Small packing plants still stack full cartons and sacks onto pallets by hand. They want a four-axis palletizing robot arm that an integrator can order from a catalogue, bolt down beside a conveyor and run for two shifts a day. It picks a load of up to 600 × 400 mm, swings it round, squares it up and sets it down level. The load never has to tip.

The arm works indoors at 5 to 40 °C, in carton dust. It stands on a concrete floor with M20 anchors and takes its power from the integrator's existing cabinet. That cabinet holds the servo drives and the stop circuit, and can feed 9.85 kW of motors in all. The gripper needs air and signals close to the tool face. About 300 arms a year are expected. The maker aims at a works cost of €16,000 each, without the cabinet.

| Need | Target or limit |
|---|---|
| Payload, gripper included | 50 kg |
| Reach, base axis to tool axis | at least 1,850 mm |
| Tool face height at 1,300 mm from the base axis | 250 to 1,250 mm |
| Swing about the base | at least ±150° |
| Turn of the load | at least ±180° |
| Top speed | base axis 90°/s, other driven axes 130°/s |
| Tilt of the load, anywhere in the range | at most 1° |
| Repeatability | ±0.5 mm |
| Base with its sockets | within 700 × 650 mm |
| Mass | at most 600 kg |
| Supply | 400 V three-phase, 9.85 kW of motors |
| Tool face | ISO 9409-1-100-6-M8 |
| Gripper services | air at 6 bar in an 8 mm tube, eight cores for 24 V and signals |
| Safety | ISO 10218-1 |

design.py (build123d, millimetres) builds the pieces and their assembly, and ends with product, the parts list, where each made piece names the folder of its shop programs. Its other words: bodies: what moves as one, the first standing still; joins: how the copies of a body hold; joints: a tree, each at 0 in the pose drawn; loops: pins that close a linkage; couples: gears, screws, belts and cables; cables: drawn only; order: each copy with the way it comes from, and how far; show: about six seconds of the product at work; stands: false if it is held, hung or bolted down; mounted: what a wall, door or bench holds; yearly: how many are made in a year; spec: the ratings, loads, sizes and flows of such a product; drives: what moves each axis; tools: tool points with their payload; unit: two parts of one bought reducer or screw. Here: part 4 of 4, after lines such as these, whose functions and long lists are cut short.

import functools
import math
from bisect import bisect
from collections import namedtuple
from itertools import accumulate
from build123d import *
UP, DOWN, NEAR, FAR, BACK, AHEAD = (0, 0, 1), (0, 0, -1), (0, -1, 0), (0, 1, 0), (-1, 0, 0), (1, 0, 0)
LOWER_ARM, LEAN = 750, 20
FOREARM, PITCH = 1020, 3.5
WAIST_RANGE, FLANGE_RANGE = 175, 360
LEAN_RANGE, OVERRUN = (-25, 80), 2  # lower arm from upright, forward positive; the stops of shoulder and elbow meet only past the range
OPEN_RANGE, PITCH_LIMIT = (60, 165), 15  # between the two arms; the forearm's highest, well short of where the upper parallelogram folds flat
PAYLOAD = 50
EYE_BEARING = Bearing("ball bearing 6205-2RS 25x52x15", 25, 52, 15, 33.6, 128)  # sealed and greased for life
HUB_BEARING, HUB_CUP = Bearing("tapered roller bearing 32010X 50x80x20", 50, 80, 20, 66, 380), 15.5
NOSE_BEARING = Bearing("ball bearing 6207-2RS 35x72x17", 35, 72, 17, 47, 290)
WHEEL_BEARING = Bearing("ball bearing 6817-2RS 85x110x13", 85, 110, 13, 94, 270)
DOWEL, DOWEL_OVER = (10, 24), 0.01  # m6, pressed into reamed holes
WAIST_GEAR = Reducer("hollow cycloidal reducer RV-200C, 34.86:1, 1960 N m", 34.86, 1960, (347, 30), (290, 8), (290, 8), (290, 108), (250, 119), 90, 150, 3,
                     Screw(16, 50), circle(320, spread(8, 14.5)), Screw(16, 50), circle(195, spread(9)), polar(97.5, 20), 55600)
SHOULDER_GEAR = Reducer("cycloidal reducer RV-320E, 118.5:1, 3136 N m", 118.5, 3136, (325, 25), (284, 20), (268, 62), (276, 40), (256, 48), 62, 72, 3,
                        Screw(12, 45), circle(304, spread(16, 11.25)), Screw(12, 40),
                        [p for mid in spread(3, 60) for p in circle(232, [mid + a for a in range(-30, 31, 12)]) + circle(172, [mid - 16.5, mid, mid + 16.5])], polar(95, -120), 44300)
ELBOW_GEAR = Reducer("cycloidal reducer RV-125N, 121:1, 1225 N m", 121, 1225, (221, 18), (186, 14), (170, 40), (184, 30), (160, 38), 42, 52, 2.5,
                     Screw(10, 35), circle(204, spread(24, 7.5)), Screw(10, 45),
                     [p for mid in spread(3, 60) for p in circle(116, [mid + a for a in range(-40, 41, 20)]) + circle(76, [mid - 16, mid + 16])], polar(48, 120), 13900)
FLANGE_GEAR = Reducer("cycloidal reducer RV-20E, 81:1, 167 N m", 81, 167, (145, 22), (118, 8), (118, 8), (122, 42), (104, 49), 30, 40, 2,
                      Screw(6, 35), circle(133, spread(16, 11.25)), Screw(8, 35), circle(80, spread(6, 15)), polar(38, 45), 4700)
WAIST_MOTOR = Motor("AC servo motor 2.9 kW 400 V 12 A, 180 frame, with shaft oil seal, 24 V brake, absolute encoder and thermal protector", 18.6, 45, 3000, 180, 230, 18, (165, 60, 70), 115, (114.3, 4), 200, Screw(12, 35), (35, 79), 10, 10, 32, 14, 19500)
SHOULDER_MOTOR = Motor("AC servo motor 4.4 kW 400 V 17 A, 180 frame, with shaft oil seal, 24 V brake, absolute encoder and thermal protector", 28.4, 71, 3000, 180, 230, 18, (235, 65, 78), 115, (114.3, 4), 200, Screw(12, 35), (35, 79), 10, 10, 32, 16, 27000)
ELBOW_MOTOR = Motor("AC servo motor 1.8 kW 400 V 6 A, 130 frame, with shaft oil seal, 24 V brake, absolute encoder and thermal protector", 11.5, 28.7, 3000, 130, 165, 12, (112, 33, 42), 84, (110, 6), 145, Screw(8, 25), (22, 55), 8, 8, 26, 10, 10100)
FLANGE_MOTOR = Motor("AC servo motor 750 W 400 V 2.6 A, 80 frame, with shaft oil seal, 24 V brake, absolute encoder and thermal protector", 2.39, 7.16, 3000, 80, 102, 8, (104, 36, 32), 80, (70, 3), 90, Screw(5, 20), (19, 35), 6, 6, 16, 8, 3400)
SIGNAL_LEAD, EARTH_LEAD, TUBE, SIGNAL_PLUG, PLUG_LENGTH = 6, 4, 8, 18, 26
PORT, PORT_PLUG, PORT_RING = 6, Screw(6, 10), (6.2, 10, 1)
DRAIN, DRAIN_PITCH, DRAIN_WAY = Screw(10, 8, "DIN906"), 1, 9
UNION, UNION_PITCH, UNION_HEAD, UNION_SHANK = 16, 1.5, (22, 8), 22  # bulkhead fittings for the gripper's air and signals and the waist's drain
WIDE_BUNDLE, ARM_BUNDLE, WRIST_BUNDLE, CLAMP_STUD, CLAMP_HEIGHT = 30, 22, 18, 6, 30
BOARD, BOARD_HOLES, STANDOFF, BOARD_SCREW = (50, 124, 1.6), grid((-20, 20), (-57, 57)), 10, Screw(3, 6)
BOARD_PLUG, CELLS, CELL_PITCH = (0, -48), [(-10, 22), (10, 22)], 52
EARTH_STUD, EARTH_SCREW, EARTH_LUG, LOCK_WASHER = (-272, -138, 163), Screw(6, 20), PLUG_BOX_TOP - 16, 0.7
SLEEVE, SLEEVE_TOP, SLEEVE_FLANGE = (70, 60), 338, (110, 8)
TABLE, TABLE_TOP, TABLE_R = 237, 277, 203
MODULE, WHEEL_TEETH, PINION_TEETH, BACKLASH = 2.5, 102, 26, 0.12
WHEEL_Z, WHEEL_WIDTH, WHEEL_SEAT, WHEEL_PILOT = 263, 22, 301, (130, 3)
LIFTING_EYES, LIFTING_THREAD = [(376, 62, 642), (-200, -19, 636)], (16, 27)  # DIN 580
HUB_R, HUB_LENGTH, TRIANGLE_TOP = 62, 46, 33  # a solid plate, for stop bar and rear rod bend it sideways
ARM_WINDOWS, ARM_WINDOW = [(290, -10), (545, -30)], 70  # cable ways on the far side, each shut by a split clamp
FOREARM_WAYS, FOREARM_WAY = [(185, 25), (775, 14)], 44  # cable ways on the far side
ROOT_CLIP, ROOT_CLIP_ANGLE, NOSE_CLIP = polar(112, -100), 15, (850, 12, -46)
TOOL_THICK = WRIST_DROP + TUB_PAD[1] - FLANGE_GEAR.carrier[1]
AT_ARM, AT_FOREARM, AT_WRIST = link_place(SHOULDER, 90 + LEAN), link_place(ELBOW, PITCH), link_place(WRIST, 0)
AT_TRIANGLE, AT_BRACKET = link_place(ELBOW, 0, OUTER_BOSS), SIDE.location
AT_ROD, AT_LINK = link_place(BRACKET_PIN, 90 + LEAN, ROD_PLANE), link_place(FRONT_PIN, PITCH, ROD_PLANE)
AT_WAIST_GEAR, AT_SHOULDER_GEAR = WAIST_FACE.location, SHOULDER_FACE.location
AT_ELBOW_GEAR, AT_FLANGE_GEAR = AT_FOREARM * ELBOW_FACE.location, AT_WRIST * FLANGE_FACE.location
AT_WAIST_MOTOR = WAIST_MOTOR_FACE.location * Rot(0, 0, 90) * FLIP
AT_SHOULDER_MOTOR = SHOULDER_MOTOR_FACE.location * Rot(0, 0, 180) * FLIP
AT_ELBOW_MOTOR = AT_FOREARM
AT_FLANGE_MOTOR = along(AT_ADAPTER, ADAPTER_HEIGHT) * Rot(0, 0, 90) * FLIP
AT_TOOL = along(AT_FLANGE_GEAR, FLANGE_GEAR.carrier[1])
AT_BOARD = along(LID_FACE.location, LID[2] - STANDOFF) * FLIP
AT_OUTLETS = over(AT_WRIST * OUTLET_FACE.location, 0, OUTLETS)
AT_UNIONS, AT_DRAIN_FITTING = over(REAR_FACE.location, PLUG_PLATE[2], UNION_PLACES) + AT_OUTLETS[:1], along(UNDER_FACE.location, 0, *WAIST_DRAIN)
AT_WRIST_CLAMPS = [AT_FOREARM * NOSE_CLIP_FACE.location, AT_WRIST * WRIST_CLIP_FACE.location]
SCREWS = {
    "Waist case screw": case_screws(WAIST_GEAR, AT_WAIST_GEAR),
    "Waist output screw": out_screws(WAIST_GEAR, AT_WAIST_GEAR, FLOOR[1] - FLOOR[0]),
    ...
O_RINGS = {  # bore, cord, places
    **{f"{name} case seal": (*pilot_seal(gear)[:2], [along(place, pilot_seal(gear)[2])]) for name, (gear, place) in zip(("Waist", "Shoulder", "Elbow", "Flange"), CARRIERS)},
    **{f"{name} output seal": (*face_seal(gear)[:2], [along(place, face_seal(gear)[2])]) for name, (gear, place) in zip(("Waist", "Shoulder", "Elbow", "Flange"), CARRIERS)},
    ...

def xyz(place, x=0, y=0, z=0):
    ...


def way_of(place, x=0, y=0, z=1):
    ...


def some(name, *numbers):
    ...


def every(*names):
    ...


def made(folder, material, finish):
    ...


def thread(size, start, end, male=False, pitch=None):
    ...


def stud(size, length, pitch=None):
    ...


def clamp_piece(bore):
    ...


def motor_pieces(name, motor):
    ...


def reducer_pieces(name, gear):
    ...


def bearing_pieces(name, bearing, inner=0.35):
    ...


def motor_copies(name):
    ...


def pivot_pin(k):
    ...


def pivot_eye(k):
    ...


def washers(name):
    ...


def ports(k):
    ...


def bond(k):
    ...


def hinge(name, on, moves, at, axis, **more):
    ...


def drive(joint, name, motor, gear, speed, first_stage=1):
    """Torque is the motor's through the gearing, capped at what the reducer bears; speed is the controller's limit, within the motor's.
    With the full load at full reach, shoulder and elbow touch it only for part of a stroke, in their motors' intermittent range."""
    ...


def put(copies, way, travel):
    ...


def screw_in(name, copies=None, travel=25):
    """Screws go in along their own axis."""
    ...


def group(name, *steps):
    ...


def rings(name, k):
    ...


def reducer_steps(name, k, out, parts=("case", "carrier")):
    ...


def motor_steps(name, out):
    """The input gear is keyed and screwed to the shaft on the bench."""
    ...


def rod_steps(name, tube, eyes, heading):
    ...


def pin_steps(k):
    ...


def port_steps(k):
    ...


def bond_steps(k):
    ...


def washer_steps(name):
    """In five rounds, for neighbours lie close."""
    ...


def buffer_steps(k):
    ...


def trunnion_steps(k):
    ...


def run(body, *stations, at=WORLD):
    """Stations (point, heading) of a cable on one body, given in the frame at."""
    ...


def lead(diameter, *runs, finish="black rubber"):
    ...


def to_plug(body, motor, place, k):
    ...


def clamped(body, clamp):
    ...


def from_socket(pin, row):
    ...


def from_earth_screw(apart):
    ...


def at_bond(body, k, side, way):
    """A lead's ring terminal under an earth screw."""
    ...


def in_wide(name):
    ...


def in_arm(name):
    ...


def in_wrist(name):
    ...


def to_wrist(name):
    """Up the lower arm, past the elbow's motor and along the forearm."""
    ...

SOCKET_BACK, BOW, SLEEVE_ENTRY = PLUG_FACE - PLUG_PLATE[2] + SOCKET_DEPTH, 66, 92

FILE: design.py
# The wrist's bundle runs along the forearm's hollow, and round the far cheek in a loop between two clamps
WRIST_SPINE = (run("forearm", ((*FOREARM_WAYS[0], -52), UP), ((*FOREARM_WAYS[0], -30), UP), ((FOREARM_WAYS[0][0] + 42, FOREARM_WAYS[0][1] + 3, 10), (1, 0.1, 0)), ((520, 38, 0), AHEAD),
                   ((FOREARM_WAYS[1][0] - 42, FOREARM_WAYS[1][1], 12), (1, -0.05, 0)), ((*FOREARM_WAYS[1], -30), DOWN), ((*FOREARM_WAYS[1], -42), DOWN),
                   ((FOREARM_WAYS[1][0] + 34, NOSE_CLIP[1], NOSE_CLIP[2] - CLAMP_HEIGHT), AHEAD), at=AT_FOREARM)
               + clamped("forearm", AT_WRIST_CLAMPS[0]) + run("forearm", ((918, -4, -140), (0.4, -0.25, -1)), at=AT_FOREARM)
               + run("wrist", ((-40, -36, -200), (1, -0.25, 0)), ((24, -46, -164), (0.7, 0.1, 0.7)), at=AT_WRIST) + clamped("wrist", AT_WRIST_CLAMPS[1]))
GREEN, HOSE = "#7fb520 plastic", "#3a8fd8 plastic"
CABLES = [
    lead(WAIST_MOTOR.lead, from_socket(54, -4), in_wide("waist"), run("turntable", ((6, 202, 550), (-0.1, 1, 0)), ((-66, 276, 516), (-1, 0, -0.35))), to_plug("turntable", WAIST_MOTOR, AT_WAIST_MOTOR, 0)),
    lead(SIGNAL_LEAD, from_socket(-28, -12), in_wide("waist encoder"), run("turntable", ((-18, 170, 600), (-0.4, 1, 0.5)), ((-85, 235, 615), (-1, 0.1, 0))), to_plug("turntable", WAIST_MOTOR, AT_WAIST_MOTOR, 1)),
    lead(SHOULDER_MOTOR.lead, from_socket(72, -4), in_wide("shoulder"), run("turntable", ((14, 128, 620), UP), ((-8, 185, 684), (-0.37, 0.93, 0)), ((-30, 242, 628), DOWN)), to_plug("turntable", SHOULDER_MOTOR, AT_SHOULDER_MOTOR, 0)),
    lead(SIGNAL_LEAD, from_socket(-28, 13), in_wide("shoulder encoder"), run("turntable", ((34, 150, 570), (0.2, 0.6, 1)), ((40, 230, 606), FAR), ((22, 330, 585), (0, 1, -0.3))), to_plug("turntable", SHOULDER_MOTOR, AT_SHOULDER_MOTOR, 1)),
    lead(ELBOW_MOTOR.lead, from_socket(28, 0), in_arm("elbow"), run("forearm", ((40, -86, -105), (0.95, 0.3, 0)), ((107, -65, -103), (0.87, 0.5, 0)), ((126, -34, -101), (0, 1, 0.1)), at=AT_FOREARM), to_plug("forearm", ELBOW_MOTOR, AT_ELBOW_MOTOR, 0)),
    lead(SIGNAL_LEAD, from_socket(-50, -10), in_arm("elbow encoder"), run("forearm", ((30, -82, -124), (0.75, 0.5, -0.5)), ((92, -24, -160), (0, 1, -0.3)), at=AT_FOREARM), to_plug("forearm", ELBOW_MOTOR, AT_ELBOW_MOTOR, 1)),
    lead(FLANGE_MOTOR.lead, from_socket(38, 10), to_wrist("flange"), run("wrist", ((104, 56, -114), (0.1, 1, 0.35)), ((143, 108, -93), AHEAD), at=AT_WRIST), to_plug("wrist", FLANGE_MOTOR, AT_FLANGE_MOTOR, 0)),
    lead(SIGNAL_LEAD, from_socket(-38, 6), to_wrist("flange encoder"), run("wrist", ((100, 100, -112), (0.1, 1, 0.3)), ((148, 170, -88), AHEAD), at=AT_WRIST), to_plug("wrist", FLANGE_MOTOR, AT_FLANGE_MOTOR, 1)),
    # the gripper's air and its signals
    lead(TUBE, run("base", ((0, 0, 8 - UNION_SHANK), DOWN), ((0, 0, -UNION_SHANK), DOWN), at=AT_UNIONS[0]), to_wrist("air"), run("wrist", ((118, 36, -102), (0, 0.2, 1)), at=AT_WRIST),
         run("wrist", ((0, 0, -64), UP), ((0, 0, 8 - UNION_SHANK), UP), at=AT_OUTLETS[0]), finish=HOSE),
    lead(SIGNAL_LEAD, from_socket(-42, -2), to_wrist("tool"), run("wrist", ((130, 24, -118), (0.6, 0.2, 0.8)), at=AT_WRIST), run("wrist", ((0, 0, -56), UP), ((0, 0, -10), UP), at=AT_OUTLETS[1])),
    # the waist's drain
    lead(TUBE, run("base", ((0, 0, 6), UP), ((0, 0, 22), UP), at=AT_DRAIN_FITTING), run("base", ((-100, 0, 36), BACK), ((-222, -2, 46), (-1, 0, 0.25))),
         run("base", ((0, 0, -UNION_SHANK), UP), ((0, 0, 8 - UNION_SHANK), UP), at=AT_UNIONS[1]), finish="black plastic"),
    # the batteries' lead has a loop, so that the lid can be turned over with the plug in
    lead(5, run("base", ((*BOARD_PLUG, BOARD[2] + 7), UP), at=AT_BOARD),
         run("base", ((-272, 84, 140), (0.3, 1, -0.6)), ((-244, 120, 122), (1, 0, -0.2)), ((-216, 88, 118), NEAR), ((-232, 0, 120), (-0.2, -1, 0)), ((-276, -70, 108), (-0.6, -0.6, -0.3)), ((SOCKET_BACK, -88, 81), BACK))),
    lead(EARTH_LEAD, from_socket(94, 8), run("base", ((-292, 66, 118), (0.1, -1, 0.5)), ((-292, -90, 136), (0, -1, 0.1)), ((EARTH_STUD[0] - 4, EARTH_STUD[1] + 4, EARTH_LUG), (0.4, -1, 0))), finish=GREEN),
    lead(EARTH_LEAD, from_earth_screw(5), run("base", ((-266, -10, 76), FAR)), in_wide("earth"), run("turntable", ((34, 154, 516), (0.6, 0.8, 0)), ((46, 166, 486), (0, -0.3, -1))), at_bond("turntable", 1, (0, -1, 0.8), -1), finish=GREEN),
    lead(EARTH_LEAD, from_earth_screw(1), in_arm("earth"), run("forearm", ((50, -92, -92), (0.7, 0.7, 0.1)), ((84, -34, -62), (0, 0.5, 1)), at=AT_FOREARM), at_bond("forearm", 2, (0, 1, 1.5), -1), finish=GREEN),
    lead(EARTH_LEAD, at_bond("forearm", 2, (0, -1, 1.5), 1), run("forearm", ((86, 30, -62), (0.2, 0.1, -1)), ((135, 30, -92), AHEAD), at=AT_FOREARM), in_wrist("earth"),
         run("wrist", ((112, -14, -138), (0.9, -0.3, 0.3)), at=AT_WRIST), at_bond("wrist", 3, (0, -1, 1.2), -1), finish=GREEN),
]
BLUE, BLACK, IRON, ALLOY = "#0f5cf5 paint", "#1f1f21 paint", "ductile iron", "aluminium A356"  # all four iron castings take the blows of the hard stops
BRIGHT = "Link screw", "Rod screw", "Earth screw", "Link earth screw"
OPEN = 90 - LEAN + PITCH
product = {
    "name": "Four-axis palletizing robot, 50 kg",
    "yearly": 300,
    "pieces": {
        "Base": made("base", IRON, BLACK),
        "Turntable": made("turntable", IRON, BLUE),
        "Levelling bracket": made("bracket", IRON, BLUE),
        "Lower arm": made("lower_arm", ALLOY, BLUE),
        "Forearm": made("forearm", ALLOY, BLUE),
        "Triangle": made("triangle", IRON, BLUE),
        "Wrist housing": made("wrist_housing", ALLOY, BLUE),
        "Rod tube": made("rod_tube", "structural steel S355", BLACK),
        "Link tube": made("link_tube", "mild steel S235", BLACK),
        "Rod eye": made("rod_eye", "mild steel S235", BLACK),
        "Rod pin": made("rod_pin", "alloy steel 42CrMo4", "blackened steel"),
        "Eye washer": made("eye_washer", "steel C45", "blackened steel"),
        "Eye cap": made("eye_cap", "steel C45", "blackened steel"),
        "Pedestal": made("pedestal", "aluminium 6061-T6", "#1f1f21 anodised"),
        "Hub washer": made("hub_washer", "steel C45", "blackened steel"),
        "Hub cap": made("hub_cap", "steel C45", "blackened steel"),
        "Trunnion": made("trunnion", "alloy steel 42CrMo4", "blackened steel"),
        "Motor adapter": made("motor_adapter", "aluminium 6061-T6", "#1f1f21 anodised"),
        "Tool flange": made("tool_flange", "steel C45", "blackened steel"),
        "Cable sleeve": made("cable_sleeve", "steel C45", "blackened steel"),
        "Centre wheel": made("centre_wheel", "case-hardening steel 16MnCr5", "steel"),
        "Waist pinion": made("waist_pinion", "case-hardening steel 16MnCr5", "steel"),
        "Pinion washer": made("pinion_washer", "steel C45", "blackened steel"),
        "Stop dog": made("stop_dog", "alloy steel 42CrMo4", "blackened steel"),
        "Stop post": made("stop_post", "alloy steel 42CrMo4", "zinc steel"),
        "Stop bar": made("stop_bar", "alloy steel 42CrMo4", "blackened steel"),
        "Gauge post": made("gauge_post", "steel C45", "blackened steel"),
        "Plug plate": made("plug_plate", "mild steel S235", BLACK),
        "Battery lid": made("battery_lid", "mild steel S235", BLACK),
        "Gland plate": made("gland_plate", "mild steel S235", BLUE),
        "Battery board": made("battery_board", "FR4", "green plastic"),
        **motor_pieces("Waist", WAIST_MOTOR), **motor_pieces("Shoulder", SHOULDER_MOTOR), **motor_pieces("Elbow", ELBOW_MOTOR), **motor_pieces("Flange", FLANGE_MOTOR),
        **reducer_pieces("Waist", WAIST_GEAR), **reducer_pieces("Shoulder", SHOULDER_GEAR), **reducer_pieces("Elbow", ELBOW_GEAR), **reducer_pieces("Flange", FLANGE_GEAR),
        **bearing_pieces("Eye", EYE_BEARING), **bearing_pieces("Hub", HUB_BEARING, 0.66), **bearing_pieces("Nose", NOSE_BEARING), **bearing_pieces("Wheel", WHEEL_BEARING),
        **{name: {"bought": f"{s.kind} M{s.size}x{s.length}", "finish": "zinc steel" if name in BRIGHT else "blackened steel"} for name, (s, _) in SCREWS.items() if s is not DRAIN},
        "Drain screw": {"bought": "screw plug DIN 906 M10x1", "material": "steel", "finish": "blackened steel", "grams": 4, "threads": [stud(DRAIN.size, DRAIN.length, DRAIN_PITCH)]},
        "Shoulder washer": {"bought": f"ISO7089 M{SHOULDER_GEAR.out_screw.size}", "finish": "blackened steel"},
        "Elbow washer": {"bought": f"ISO7089 M{ELBOW_GEAR.out_screw.size}", "finish": "blackened steel"},
        **{name: {"bought": f"ORING {bore:g}x{cord:g}", "material": "rubber NBR", "finish": "black rubber"} for name, (bore, cord, _) in O_RINGS.items()},
        "Lip seal": {"bought": "radial shaft seal DIN 3760 A70x90x10 NBR", "material": "rubber NBR", "finish": "black rubber", "grams": 40},
        "Dowel": {"bought": f"ISO2338 {DOWEL[0]}x{DOWEL[1]}"},
        "Lifting eye": {"bought": "lifting eye bolt DIN 580 M16", "material": "steel", "finish": "zinc steel", "grams": 280, "threads": [stud(*LIFTING_THREAD)]},
        "Stop buffer": {"bought": "stop pad 48x44x20, polyurethane 92 Shore A on a steel plate", "material": "polyurethane", "finish": "white plastic", "grams": 110},
        "Stop bar buffer": {"bought": "bush 24x40x32, polyurethane 92 Shore A", "material": "TPU", "finish": "black rubber", "grams": 32},
        "Elbow stop buffer": {"bought": "bush 35x56x32, polyurethane 92 Shore A", "material": "TPU", "finish": "black rubber", "grams": 57},
        "Grease nipple": {"bought": "grease nipple DIN 71412 A M6x1", "material": "steel", "finish": "zinc steel", "grams": 4, "threads": [stud(PORT, 6)]},
        "Vent ring": {"bought": "sealing ring DIN 7603 A6x10", "material": "copper", "finish": "copper", "grams": 0.4},
        "Drain fitting": {"bought": "straight push-in fitting M10x1 for 8 mm tube", "material": "brass", "finish": "nickel", "grams": 14, "threads": [stud(DRAIN.size, 7, DRAIN_PITCH)]},
        "Bulkhead union": {"bought": "bulkhead union M16x1.5, push-in for 8 mm tube to female M10x1, 16 bar", "material": "brass", "finish": "nickel", "grams": 42,
                           "threads": [stud(UNION, UNION_SHANK, UNION_PITCH), thread(DRAIN.size, (0, 0, UNION_HEAD[1]), (0, 0, UNION_HEAD[1] - DRAIN.length - 3), pitch=DRAIN_PITCH)]},
        "Tool socket": {"bought": "keyed panel socket M12, 8 poles, 30 V 2 A, with M16x1.5 thread", "material": "brass", "finish": "nickel", "grams": 22, "threads": [stud(UNION, 10, UNION_PITCH)]},
        "Hub seal": {"bought": "NILOS ring 32010 XAV", "material": "steel", "finish": "zinc steel", "grams": 8},
        "Hub shim": {"bought": "shim ring DIN 988 12x18x0.5", "material": "steel", "finish": "steel", "grams": 0.6},
        "Trunnion shim": {"bought": "shim ring DIN 988 35x45x0.5", "material": "steel", "finish": "steel", "grams": 2.5},
        "Wide cable clamp": clamp_piece(WIDE_BUNDLE), "Cable clamp": clamp_piece(ARM_BUNDLE), "Small cable clamp": clamp_piece(WRIST_BUNDLE),
        "Arm cable clamp": {"bought": f"split cable entry with strain relief, for a {ARM_WINDOW} hole and a {ARM_BUNDLE} bundle", "material": "PA6", "finish": "black plastic", "grams": 95},
        "Forearm grommet": {"bought": f"slit cable bush for a {FOREARM_WAY} hole", "material": "rubber EPDM", "finish": "black rubber", "grams": 22},
        "Sleeve cable grommet": {"bought": f"conduit end bush for a {SLEEVE[1]} bore", "material": "PA6", "finish": "black plastic", "grams": 19},
        "Earth lock washer": {"bought": "toothed lock washer DIN 6797 A6.4", "material": "steel", "finish": "zinc steel", "grams": 0.3},
        "Earth nut": {"bought": f"ISO4032 M{EARTH_SCREW.size}", "finish": "zinc steel"},
        "Blind grommet": {"bought": "blind grommet for a 38 hole", "material": "rubber EPDM", "finish": "black rubber", "grams": 9},
        "Power socket": {"bought": "keyed bulkhead connector Han-Modular 16B, 500 V, 70 A, 40 A and 16 A modules + PE", "material": "aluminium", "finish": "grey paint", "grams": 290},
        "Signal socket": {"bought": "keyed bulkhead connector Han 16B, 40 poles + PE, 250 V 10 A", "material": "aluminium", "finish": "grey paint", "grams": 230},
        "Standoff": {"bought": f"STANDOFF M3x{STANDOFF}"},
    },
    "bodies": {
        "base": ["Base-1"],
        "turntable": every("Turntable", "Levelling bracket", "Gland plate", "Gland plate screw", "Bracket screw", "Waist reducer case", "Waist case screw", "Waist case seal", "Waist motor screw",
                           "Wheel bearing outer", "Lip seal", "Shoulder reducer case", "Shoulder case screw", "Shoulder case seal", "Shoulder motor screw", "Buffer screw", "Stop dog",
                           "Table screw", "Blind grommet", "Gauge post", "Gauge screw") + ["Dog screw-2", "Rod screw-3", "Wide cable clamp-2", "Cable clamp-2"] + ports(1) + ports(2) + bond(1)
        + motor_copies("Waist") + motor_copies("Shoulder") + some("Motor seal", 1, 2) + some("Stop buffer", 1, 2) + some("Lifting eye", 1, 2) + some("Dowel", 5, 6) + pivot_pin(1),
        "centre wheel": every("Centre wheel", "Waist reducer input", "Wheel screw", "Wheel bearing inner"),
        "waist rotor": every("Waist rotor", "Waist pinion", "Pinion washer", "Pinion screw"),
        "shoulder rotor": every("Shoulder rotor", "Shoulder reducer input", "Shoulder input screw"),
        "lower arm": every("Lower arm", "Shoulder reducer carrier", "Shoulder output screw", "Shoulder output seal", "Elbow reducer carrier", "Elbow output screw", "Elbow output seal",
                           "Pedestal", "Pedestal screw", "Hub seal", "Hub shim", "Hub washer", "Hub washer screw", "Arm clamp screw", "Arm screw") + washers("Shoulder") + washers("Elbow")
        + some("Hub bearing inner", 1, 2) + some("Dowel", 2, 3) + some("Arm cable clamp", 1, 2) + some("Drain screw", 2, 3),
        "forearm": every("Forearm", "Elbow reducer case", "Elbow case screw", "Elbow case seal", "Elbow motor screw", "Stop bar", "Stop bar buffer", "Elbow stop buffer", "Stop bar screw") + motor_copies("Elbow")
        + ["Motor seal-3", "Cable clamp-3", "Small cable clamp-1"] + some("Nose bearing outer", 1, 2) + some("Forearm grommet", 1, 2) + ports(3) + bond(2),
        "elbow rotor": every("Elbow rotor", "Elbow reducer input", "Elbow input screw"),
        "triangle": every("Triangle", "Hub cap", "Hub cap screw", "Hub grease screw") + some("Hub bearing outer", 1, 2) + pivot_pin(2) + pivot_pin(3),
        "rear rod": every("Rod tube") + some("Rod screw", 1, 2) + pivot_eye(1) + pivot_eye(2),
        "upper link": every("Link tube", "Link screw") + pivot_eye(3) + pivot_eye(4),
        "wrist": every("Wrist housing", "Trunnion screw", "Motor adapter", "Adapter screw", "Flange motor screw", "Flange reducer case", "Flange case screw", "Flange case seal", "Adapter seal", "Flange motor seal",
                       "Wrist screw", "Tool socket") + ["Bulkhead union-3", "Small cable clamp-2"]
        + ports(4) + bond(3) + motor_copies("Flange") + some("Trunnion", 1, 2) + some("Trunnion shim", 1, 2) + some("Nose bearing inner", 1, 2) + pivot_pin(4),
        "flange rotor": every("Flange rotor", "Flange reducer input", "Flange input screw"),
        "flange": every("Tool flange", "Flange reducer carrier", "Flange output screw", "Flange output seal") + ["Dowel-4", "Drain screw-4"],
    },
    # Every screw on a link that moves or a shaft that turns goes in with medium thread-locker
    "joins": [
        *([f"Rod eye-{k}", tube, "weld"] for k, tube in ((1, "Rod tube-1"), (2, "Rod tube-1"), (3, "Link tube-1"), (4, "Link tube-1"))),  # MIG fillets
        *([f"Eye bearing outer-{n}", f"Rod eye-{(n + 1) // 2}", "press"] for n in range(1, 9)),
        *([f"Hub bearing outer-{n}", "Triangle-1", "press"] for n in (1, 2)),
        *([f"Nose bearing outer-{n}", "Forearm-1", "press"] for n in (1, 2)),
        ["Wheel bearing inner-1", "Centre wheel-1", "press"], ["Lip seal-1", "Turntable-1", "press"],
        *([f"Dowel-{k + 1}", f"{name} reducer carrier-1", "press"] for k, name in enumerate(("Waist", "Shoulder", "Elbow", "Flange"))),
        *([dowel, "Turntable-1", "press"] for dowel in some("Dowel", 5, 6)),
        *([grommet, "Forearm-1", "press"] for grommet in some("Forearm grommet", 1, 2)),  # their lips also grip the cored holes' edges
        *([bush, "Cable sleeve-1", "press"] for bush in some("Sleeve cable grommet", 1, 2)), *([bush, "Stop bar-1", "press"] for bush in every("Stop bar buffer", "Elbow stop buffer")),
        *([standoff, "Battery lid-1", "press"] for standoff in some("Standoff", 1, 2, 3, 4)),  # self-clinching: the sheet flows into a groove under each head
    ],
    "joints": [
        hinge("waist", "base", "turntable", [0, 0, TABLE], UP, range=[-WAIST_RANGE, WAIST_RANGE]),
        hinge("shoulder", "turntable", "lower arm", xyz(AT_SHOULDER_GEAR), FAR, range=[LEAN_RANGE[0] + LEAN, LEAN_RANGE[1] + LEAN]),
        # As on every palletizer, the elbow's upper limit is coupled to the shoulder's: the arms open fully only while the lower one leans forward. The controller keeps
        # the forearm between 100 degrees down and PITCH_LIMIT, and 2 degrees higher the stop bar meets the triangle's rib
        hinge("elbow", "lower arm", "forearm", xyz(AT_ELBOW_GEAR), NEAR, range=[OPEN_RANGE[0] - OPEN, OPEN_RANGE[1] - OPEN], after={"shoulder": 80}),
        hinge("triangle pivot", "lower arm", "triangle", xyz(AT_TRIANGLE, z=HUB_LENGTH / 2), FAR),
        hinge("rod pivot", "turntable", "rear rod", xyz(AT_ROD), FAR),
        hinge("link pivot", "triangle", "upper link", xyz(AT_LINK), FAR),
        hinge("wrist pivot", "forearm", "wrist", xyz(AT_WRIST), FAR),
        hinge("flange", "wrist", "flange", xyz(AT_FLANGE_GEAR), UP, range=[-FLANGE_RANGE, FLANGE_RANGE]),
        hinge("centre wheel", "turntable", "centre wheel", [0, 0, WHEEL_SEAT], UP),
        hinge("waist rotor", "turntable", "waist rotor", xyz(AT_WAIST_MOTOR), UP),
        hinge("shoulder rotor", "turntable", "shoulder rotor", xyz(AT_SHOULDER_MOTOR), FAR),
        hinge("elbow rotor", "forearm", "elbow rotor", xyz(AT_ELBOW_MOTOR), NEAR),
        hinge("flange rotor", "wrist", "flange rotor", xyz(AT_FLANGE_MOTOR), UP),
    ],
    "loops": [{"between": ["rear rod", "triangle"], "at": xyz(AT_ROD, LOWER_ARM), "axis": list(FAR)},
              {"between": ["upper link", "wrist"], "at": xyz(AT_LINK, FOREARM), "axis": list(FAR)}],
    "couples": [
        {"follows": "centre wheel", "drive": "waist", "ratio": -WAIST_GEAR.ratio, "between": ["Waist reducer input-1", "Waist reducer carrier-1"], "unit": True},
        {"follows": "waist rotor", "drive": "centre wheel", "ratio": -WHEEL_TEETH / PINION_TEETH, "between": ["Waist pinion-1", "Centre wheel-1"]},
        *({"follows": f"{name.lower()} rotor", "drive": name.lower(), "ratio": ratio, "between": [f"{name} reducer input-1", f"{name} reducer carrier-1"], "unit": True}
          for name, ratio in (("Shoulder", SHOULDER_GEAR.ratio), ("Elbow", -ELBOW_GEAR.ratio), ("Flange", FLANGE_GEAR.ratio))),
    ],
    "drives": [drive("waist", "Waist", WAIST_MOTOR, WAIST_GEAR, 100, WHEEL_TEETH / PINION_TEETH), drive("shoulder", "Shoulder", SHOULDER_MOTOR, SHOULDER_GEAR, 148),
               drive("elbow", "Elbow", ELBOW_MOTOR, ELBOW_GEAR, 148), drive("flange", "Flange", FLANGE_MOTOR, FLANGE_GEAR, 148)],
    "tools": [{"on": "Tool flange-1", "at": xyz(AT_TOOL, z=TOOL_THICK), "payload_kg": PAYLOAD}],
    # Supplies, all from the controller's cabinet, whose two-channel stop circuit opens the drives' contactors and drops the brakes:
    #   400 V three-phase from four servo drives, power socket: shoulder 17 A (42 A peak) on 4 x 6 mm2 and 70 A contacts, waist 12 A (28 A) on 4 x 4 mm2 and 40 A contacts,
    #   elbow 6 A (15 A) on 4 x 1.5 and flange 2.6 A (8 A) on 4 x 0.75, with 16 A contacts
    #   24 V, 3.5 A from four brake outputs, power socket: one pair in each motor's power lead
    #   5 V, 0.6 A and serial data from the four drives, signal socket: one shielded lead to each encoder, which also reports the motor's thermal protector
    #   3.6 V, 0.2 mA from two fused cells on the battery board, while the cabinet is off: one lead to the back of the signal socket, and on through a pair in each encoder lead
    #   24 V, 2 A and six signals for the gripper, from the controller's I/O, signal socket: 8 x 0.25 mm2 to the tool socket; air at 6 bar from the plug plate's union: an 8 mm tube to the wrist's
    #   earth: from the power socket's PE to the base's earth screw, on to those of turntable, forearm and wrist, and a core in each power lead
    "cables": CABLES,
    "order": [
        {"put": ["Base-1"]}, put("Stop post", UP, 60), screw_in("Dog screw", ["Dog screw-1"]), put("Drain fitting", DOWN, 120),
        group("waist reducer", reducer_steps("Waist", 1, DOWN, ("case", "carrier", "input")), put("Centre wheel", UP, 20), screw_in("Wheel screw"), put(rings("Wheel", 1), UP, 20)),
        group("table", {"put": ["Turntable-1"]}, put("Lip seal", DOWN, 100), put(["@waist reducer"], DOWN, 100), screw_in("Waist case screw"), put("Stop dog", DOWN, 40), screw_in("Dog screw", ["Dog screw-2"])),
        put(["@table"], UP, 150), screw_in("Waist output screw", travel=150), screw_in("Table screw"),
        group("sleeve", {"put": ["Cable sleeve-1"]}, put("Sleeve seal", UP, 250), put(["Sleeve cable grommet-1"], DOWN, 30), put(["Sleeve cable grommet-2"], UP, 30)),
        put(["@sleeve"], DOWN, 350), screw_in("Sleeve screw", travel=150),
        group("waist motor", {"put": motor_copies("Waist") + ["Waist rotor-1"]}, put("Waist pinion", DOWN, 80), put("Pinion washer", DOWN, 10), screw_in("Pinion screw")),
        put(["Motor seal-1"], UP, 10), put(["@waist motor"], UP, 500), screw_in("Waist motor screw"),
        group("shoulder reducer", reducer_steps("Shoulder", 2, NEAR)), put(["@shoulder reducer"], NEAR, 200), screw_in("Shoulder case screw"),
        motor_steps("Shoulder", NEAR), put(["Motor seal-2"], FAR, 100), put(["@shoulder motor"], FAR, 250), screw_in("Shoulder motor screw"),
        *port_steps(1), *port_steps(2), *bond_steps(1), put(some("Lifting eye", 1, 2), UP, 40), put(["Cable clamp-2", "Wide cable clamp-2"], FAR, 20),
        put("Gauge post", UP, 20), screw_in("Gauge screw"), *buffer_steps(1), *buffer_steps(2),

        group("rod", {"put": ["Levelling bracket-1"]}, rod_steps("bare rod", "Rod tube", (1, 2), way_of(AT_ROD, 1, 0, 0)), put(["@bare rod"], NEAR, 30), pin_steps(1), screw_in("Rod screw")),
        group("arm", {"put": ["Lower arm-1"]}, put(some("Arm cable clamp", 1, 2), FAR, 25), screw_in("Arm clamp screw"), screw_in("Arm screw"), [screw_in("Drain screw", [plug]) for plug in some("Drain screw", 2, 3)]),
        put(["@arm"], NEAR, 120), *washer_steps("Shoulder"),
        put(some("Dowel", 5, 6), NEAR, 20), put(["@rod"], NEAR, 120), screw_in("Bracket screw"), put("Gland plate", NEAR, 20), screw_in("Gland plate screw"), put("Blind grommet", NEAR, 15),
        group("elbow reducer", reducer_steps("Elbow", 3, NEAR)), motor_steps("Elbow", NEAR),
        group("forearm", {"put": ["Forearm-1"]}, put(rings("Nose", 1), NEAR, 30), put(rings("Nose", 2), FAR, 30), put(["@elbow reducer"], NEAR, 60), screw_in("Elbow case screw"), port_steps(3), bond_steps(2),
              put(["Motor seal-3"], FAR, 80), put(["@elbow motor"], FAR, 180), screw_in("Elbow motor screw"), put(["Cable clamp-3", "Small cable clamp-1"], FAR, 20), put(some("Forearm grommet", 1, 2), FAR, 25)),
        put(["@forearm"], FAR, 80), *washer_steps("Elbow"), put("Pedestal", NEAR, 110), screw_in("Pedestal screw"),
        group("bar", {"put": ["Stop bar-1"]}, put("Elbow stop buffer", NEAR, 110), put("Stop bar buffer", NEAR, 40)), put(["@bar"], NEAR, 130), screw_in("Stop bar screw"),
        group("flange reducer", reducer_steps("Flange", 4, DOWN)), motor_steps("Flange", DOWN),
        group("wrist", {"put": ["Wrist housing-1"]}, put(["@flange reducer"], DOWN, 30), screw_in("Flange case screw"), put("Tool flange", DOWN, 30), screw_in("Flange output screw"), screw_in("Drain screw", ["Drain screw-4"]),
              put("Adapter seal", UP, 10), put("Motor adapter", UP, 250), screw_in("Adapter screw"), port_steps(4), bond_steps(3),
              put(["Bulkhead union-3", "Tool socket-1"], DOWN, 40), put(["Small cable clamp-2"], FAR, 20), screw_in("Wrist screw")),
        put(["@wrist"], DOWN, 250), *trunnion_steps(1), *trunnion_steps(2),
        rod_steps("link", "Link tube", (3, 4), way_of(AT_LINK, 1, 0, 0)), put(["@link"], NEAR, 60), screw_in("Link screw"), *pin_steps(4),
        put("Flange motor seal", UP, 10), put(["@flange motor"], UP, 300), screw_in("Flange motor screw"),
        group("triangle", {"put": ["Triangle-1"]}, put(rings("Hub", 1), FAR, 30), put(rings("Hub", 2), NEAR, 30)), put("Hub seal", NEAR, 60), put(["@triangle"], NEAR, 60),
        put("Hub shim", NEAR, 20), put("Hub washer", NEAR, 20), screw_in("Hub washer screw"), put("Hub cap", NEAR, 20), screw_in("Hub cap screw"), screw_in("Hub grease screw"), *pin_steps(2), *pin_steps(3),
        *({"put": [copy], "path": [[0, 0, 40], [-130, 0, 0]]} for copy in ("Wide cable clamp-1", "Cable clamp-1")),
        *bond_steps(4), screw_in("Earth screw"), *({"put": [copy], "path": [[0, 0, -50], [0, 40, 0], [-90, 0, 0]]} for copy in ("Earth lock washer-5", "Earth nut-1")),
        group("plugs", {"put": ["Plug plate-1"]}, put(every("Power socket", "Signal socket"), BACK, 30), screw_in("Socket screw"), put(some("Bulkhead union", 1, 2), BACK, 30), screw_in("Drain screw", ["Drain screw-1"])),
        put(["@plugs"], BACK, 40), screw_in("Plug plate screw"),
        group("lid", {"put": ["Battery lid-1"]}, put(some("Standoff", 1, 2, 3, 4), UP, 15), put("Battery board", DOWN, 15), screw_in("Board screw")), put(["@lid"], UP, 30), screw_in("Lid screw"),
    ],
    "show": [
        {"move": {"waist": -30, "shoulder": 55, "elbow": 10}, "seconds": 1.1},
        {"move": {"shoulder": 25, "elbow": 12}, "seconds": 0.6},
        {"move": {"waist": 55, "flange": 135}, "seconds": 1.6},
        {"move": {"shoulder": 70, "elbow": 45}, "seconds": 0.8},
        {"move": {"shoulder": 35, "elbow": 30}, "seconds": 0.6},
        {"move": {"waist": 0, "shoulder": 0, "elbow": 0, "flange": 0}, "seconds": 1.4},
    ],
    "stands": False,
    "mounted": ["Base-1"],
    "spec": {"grams": 525000, "volts": 400, "watts": 9850, "mates": [["Tool flange-1", "PCD 100"]], "loads": [{"on": "Tool flange-1", "newtons": round(9.81 * PAYLOAD), "way": list(DOWN)}]},
}
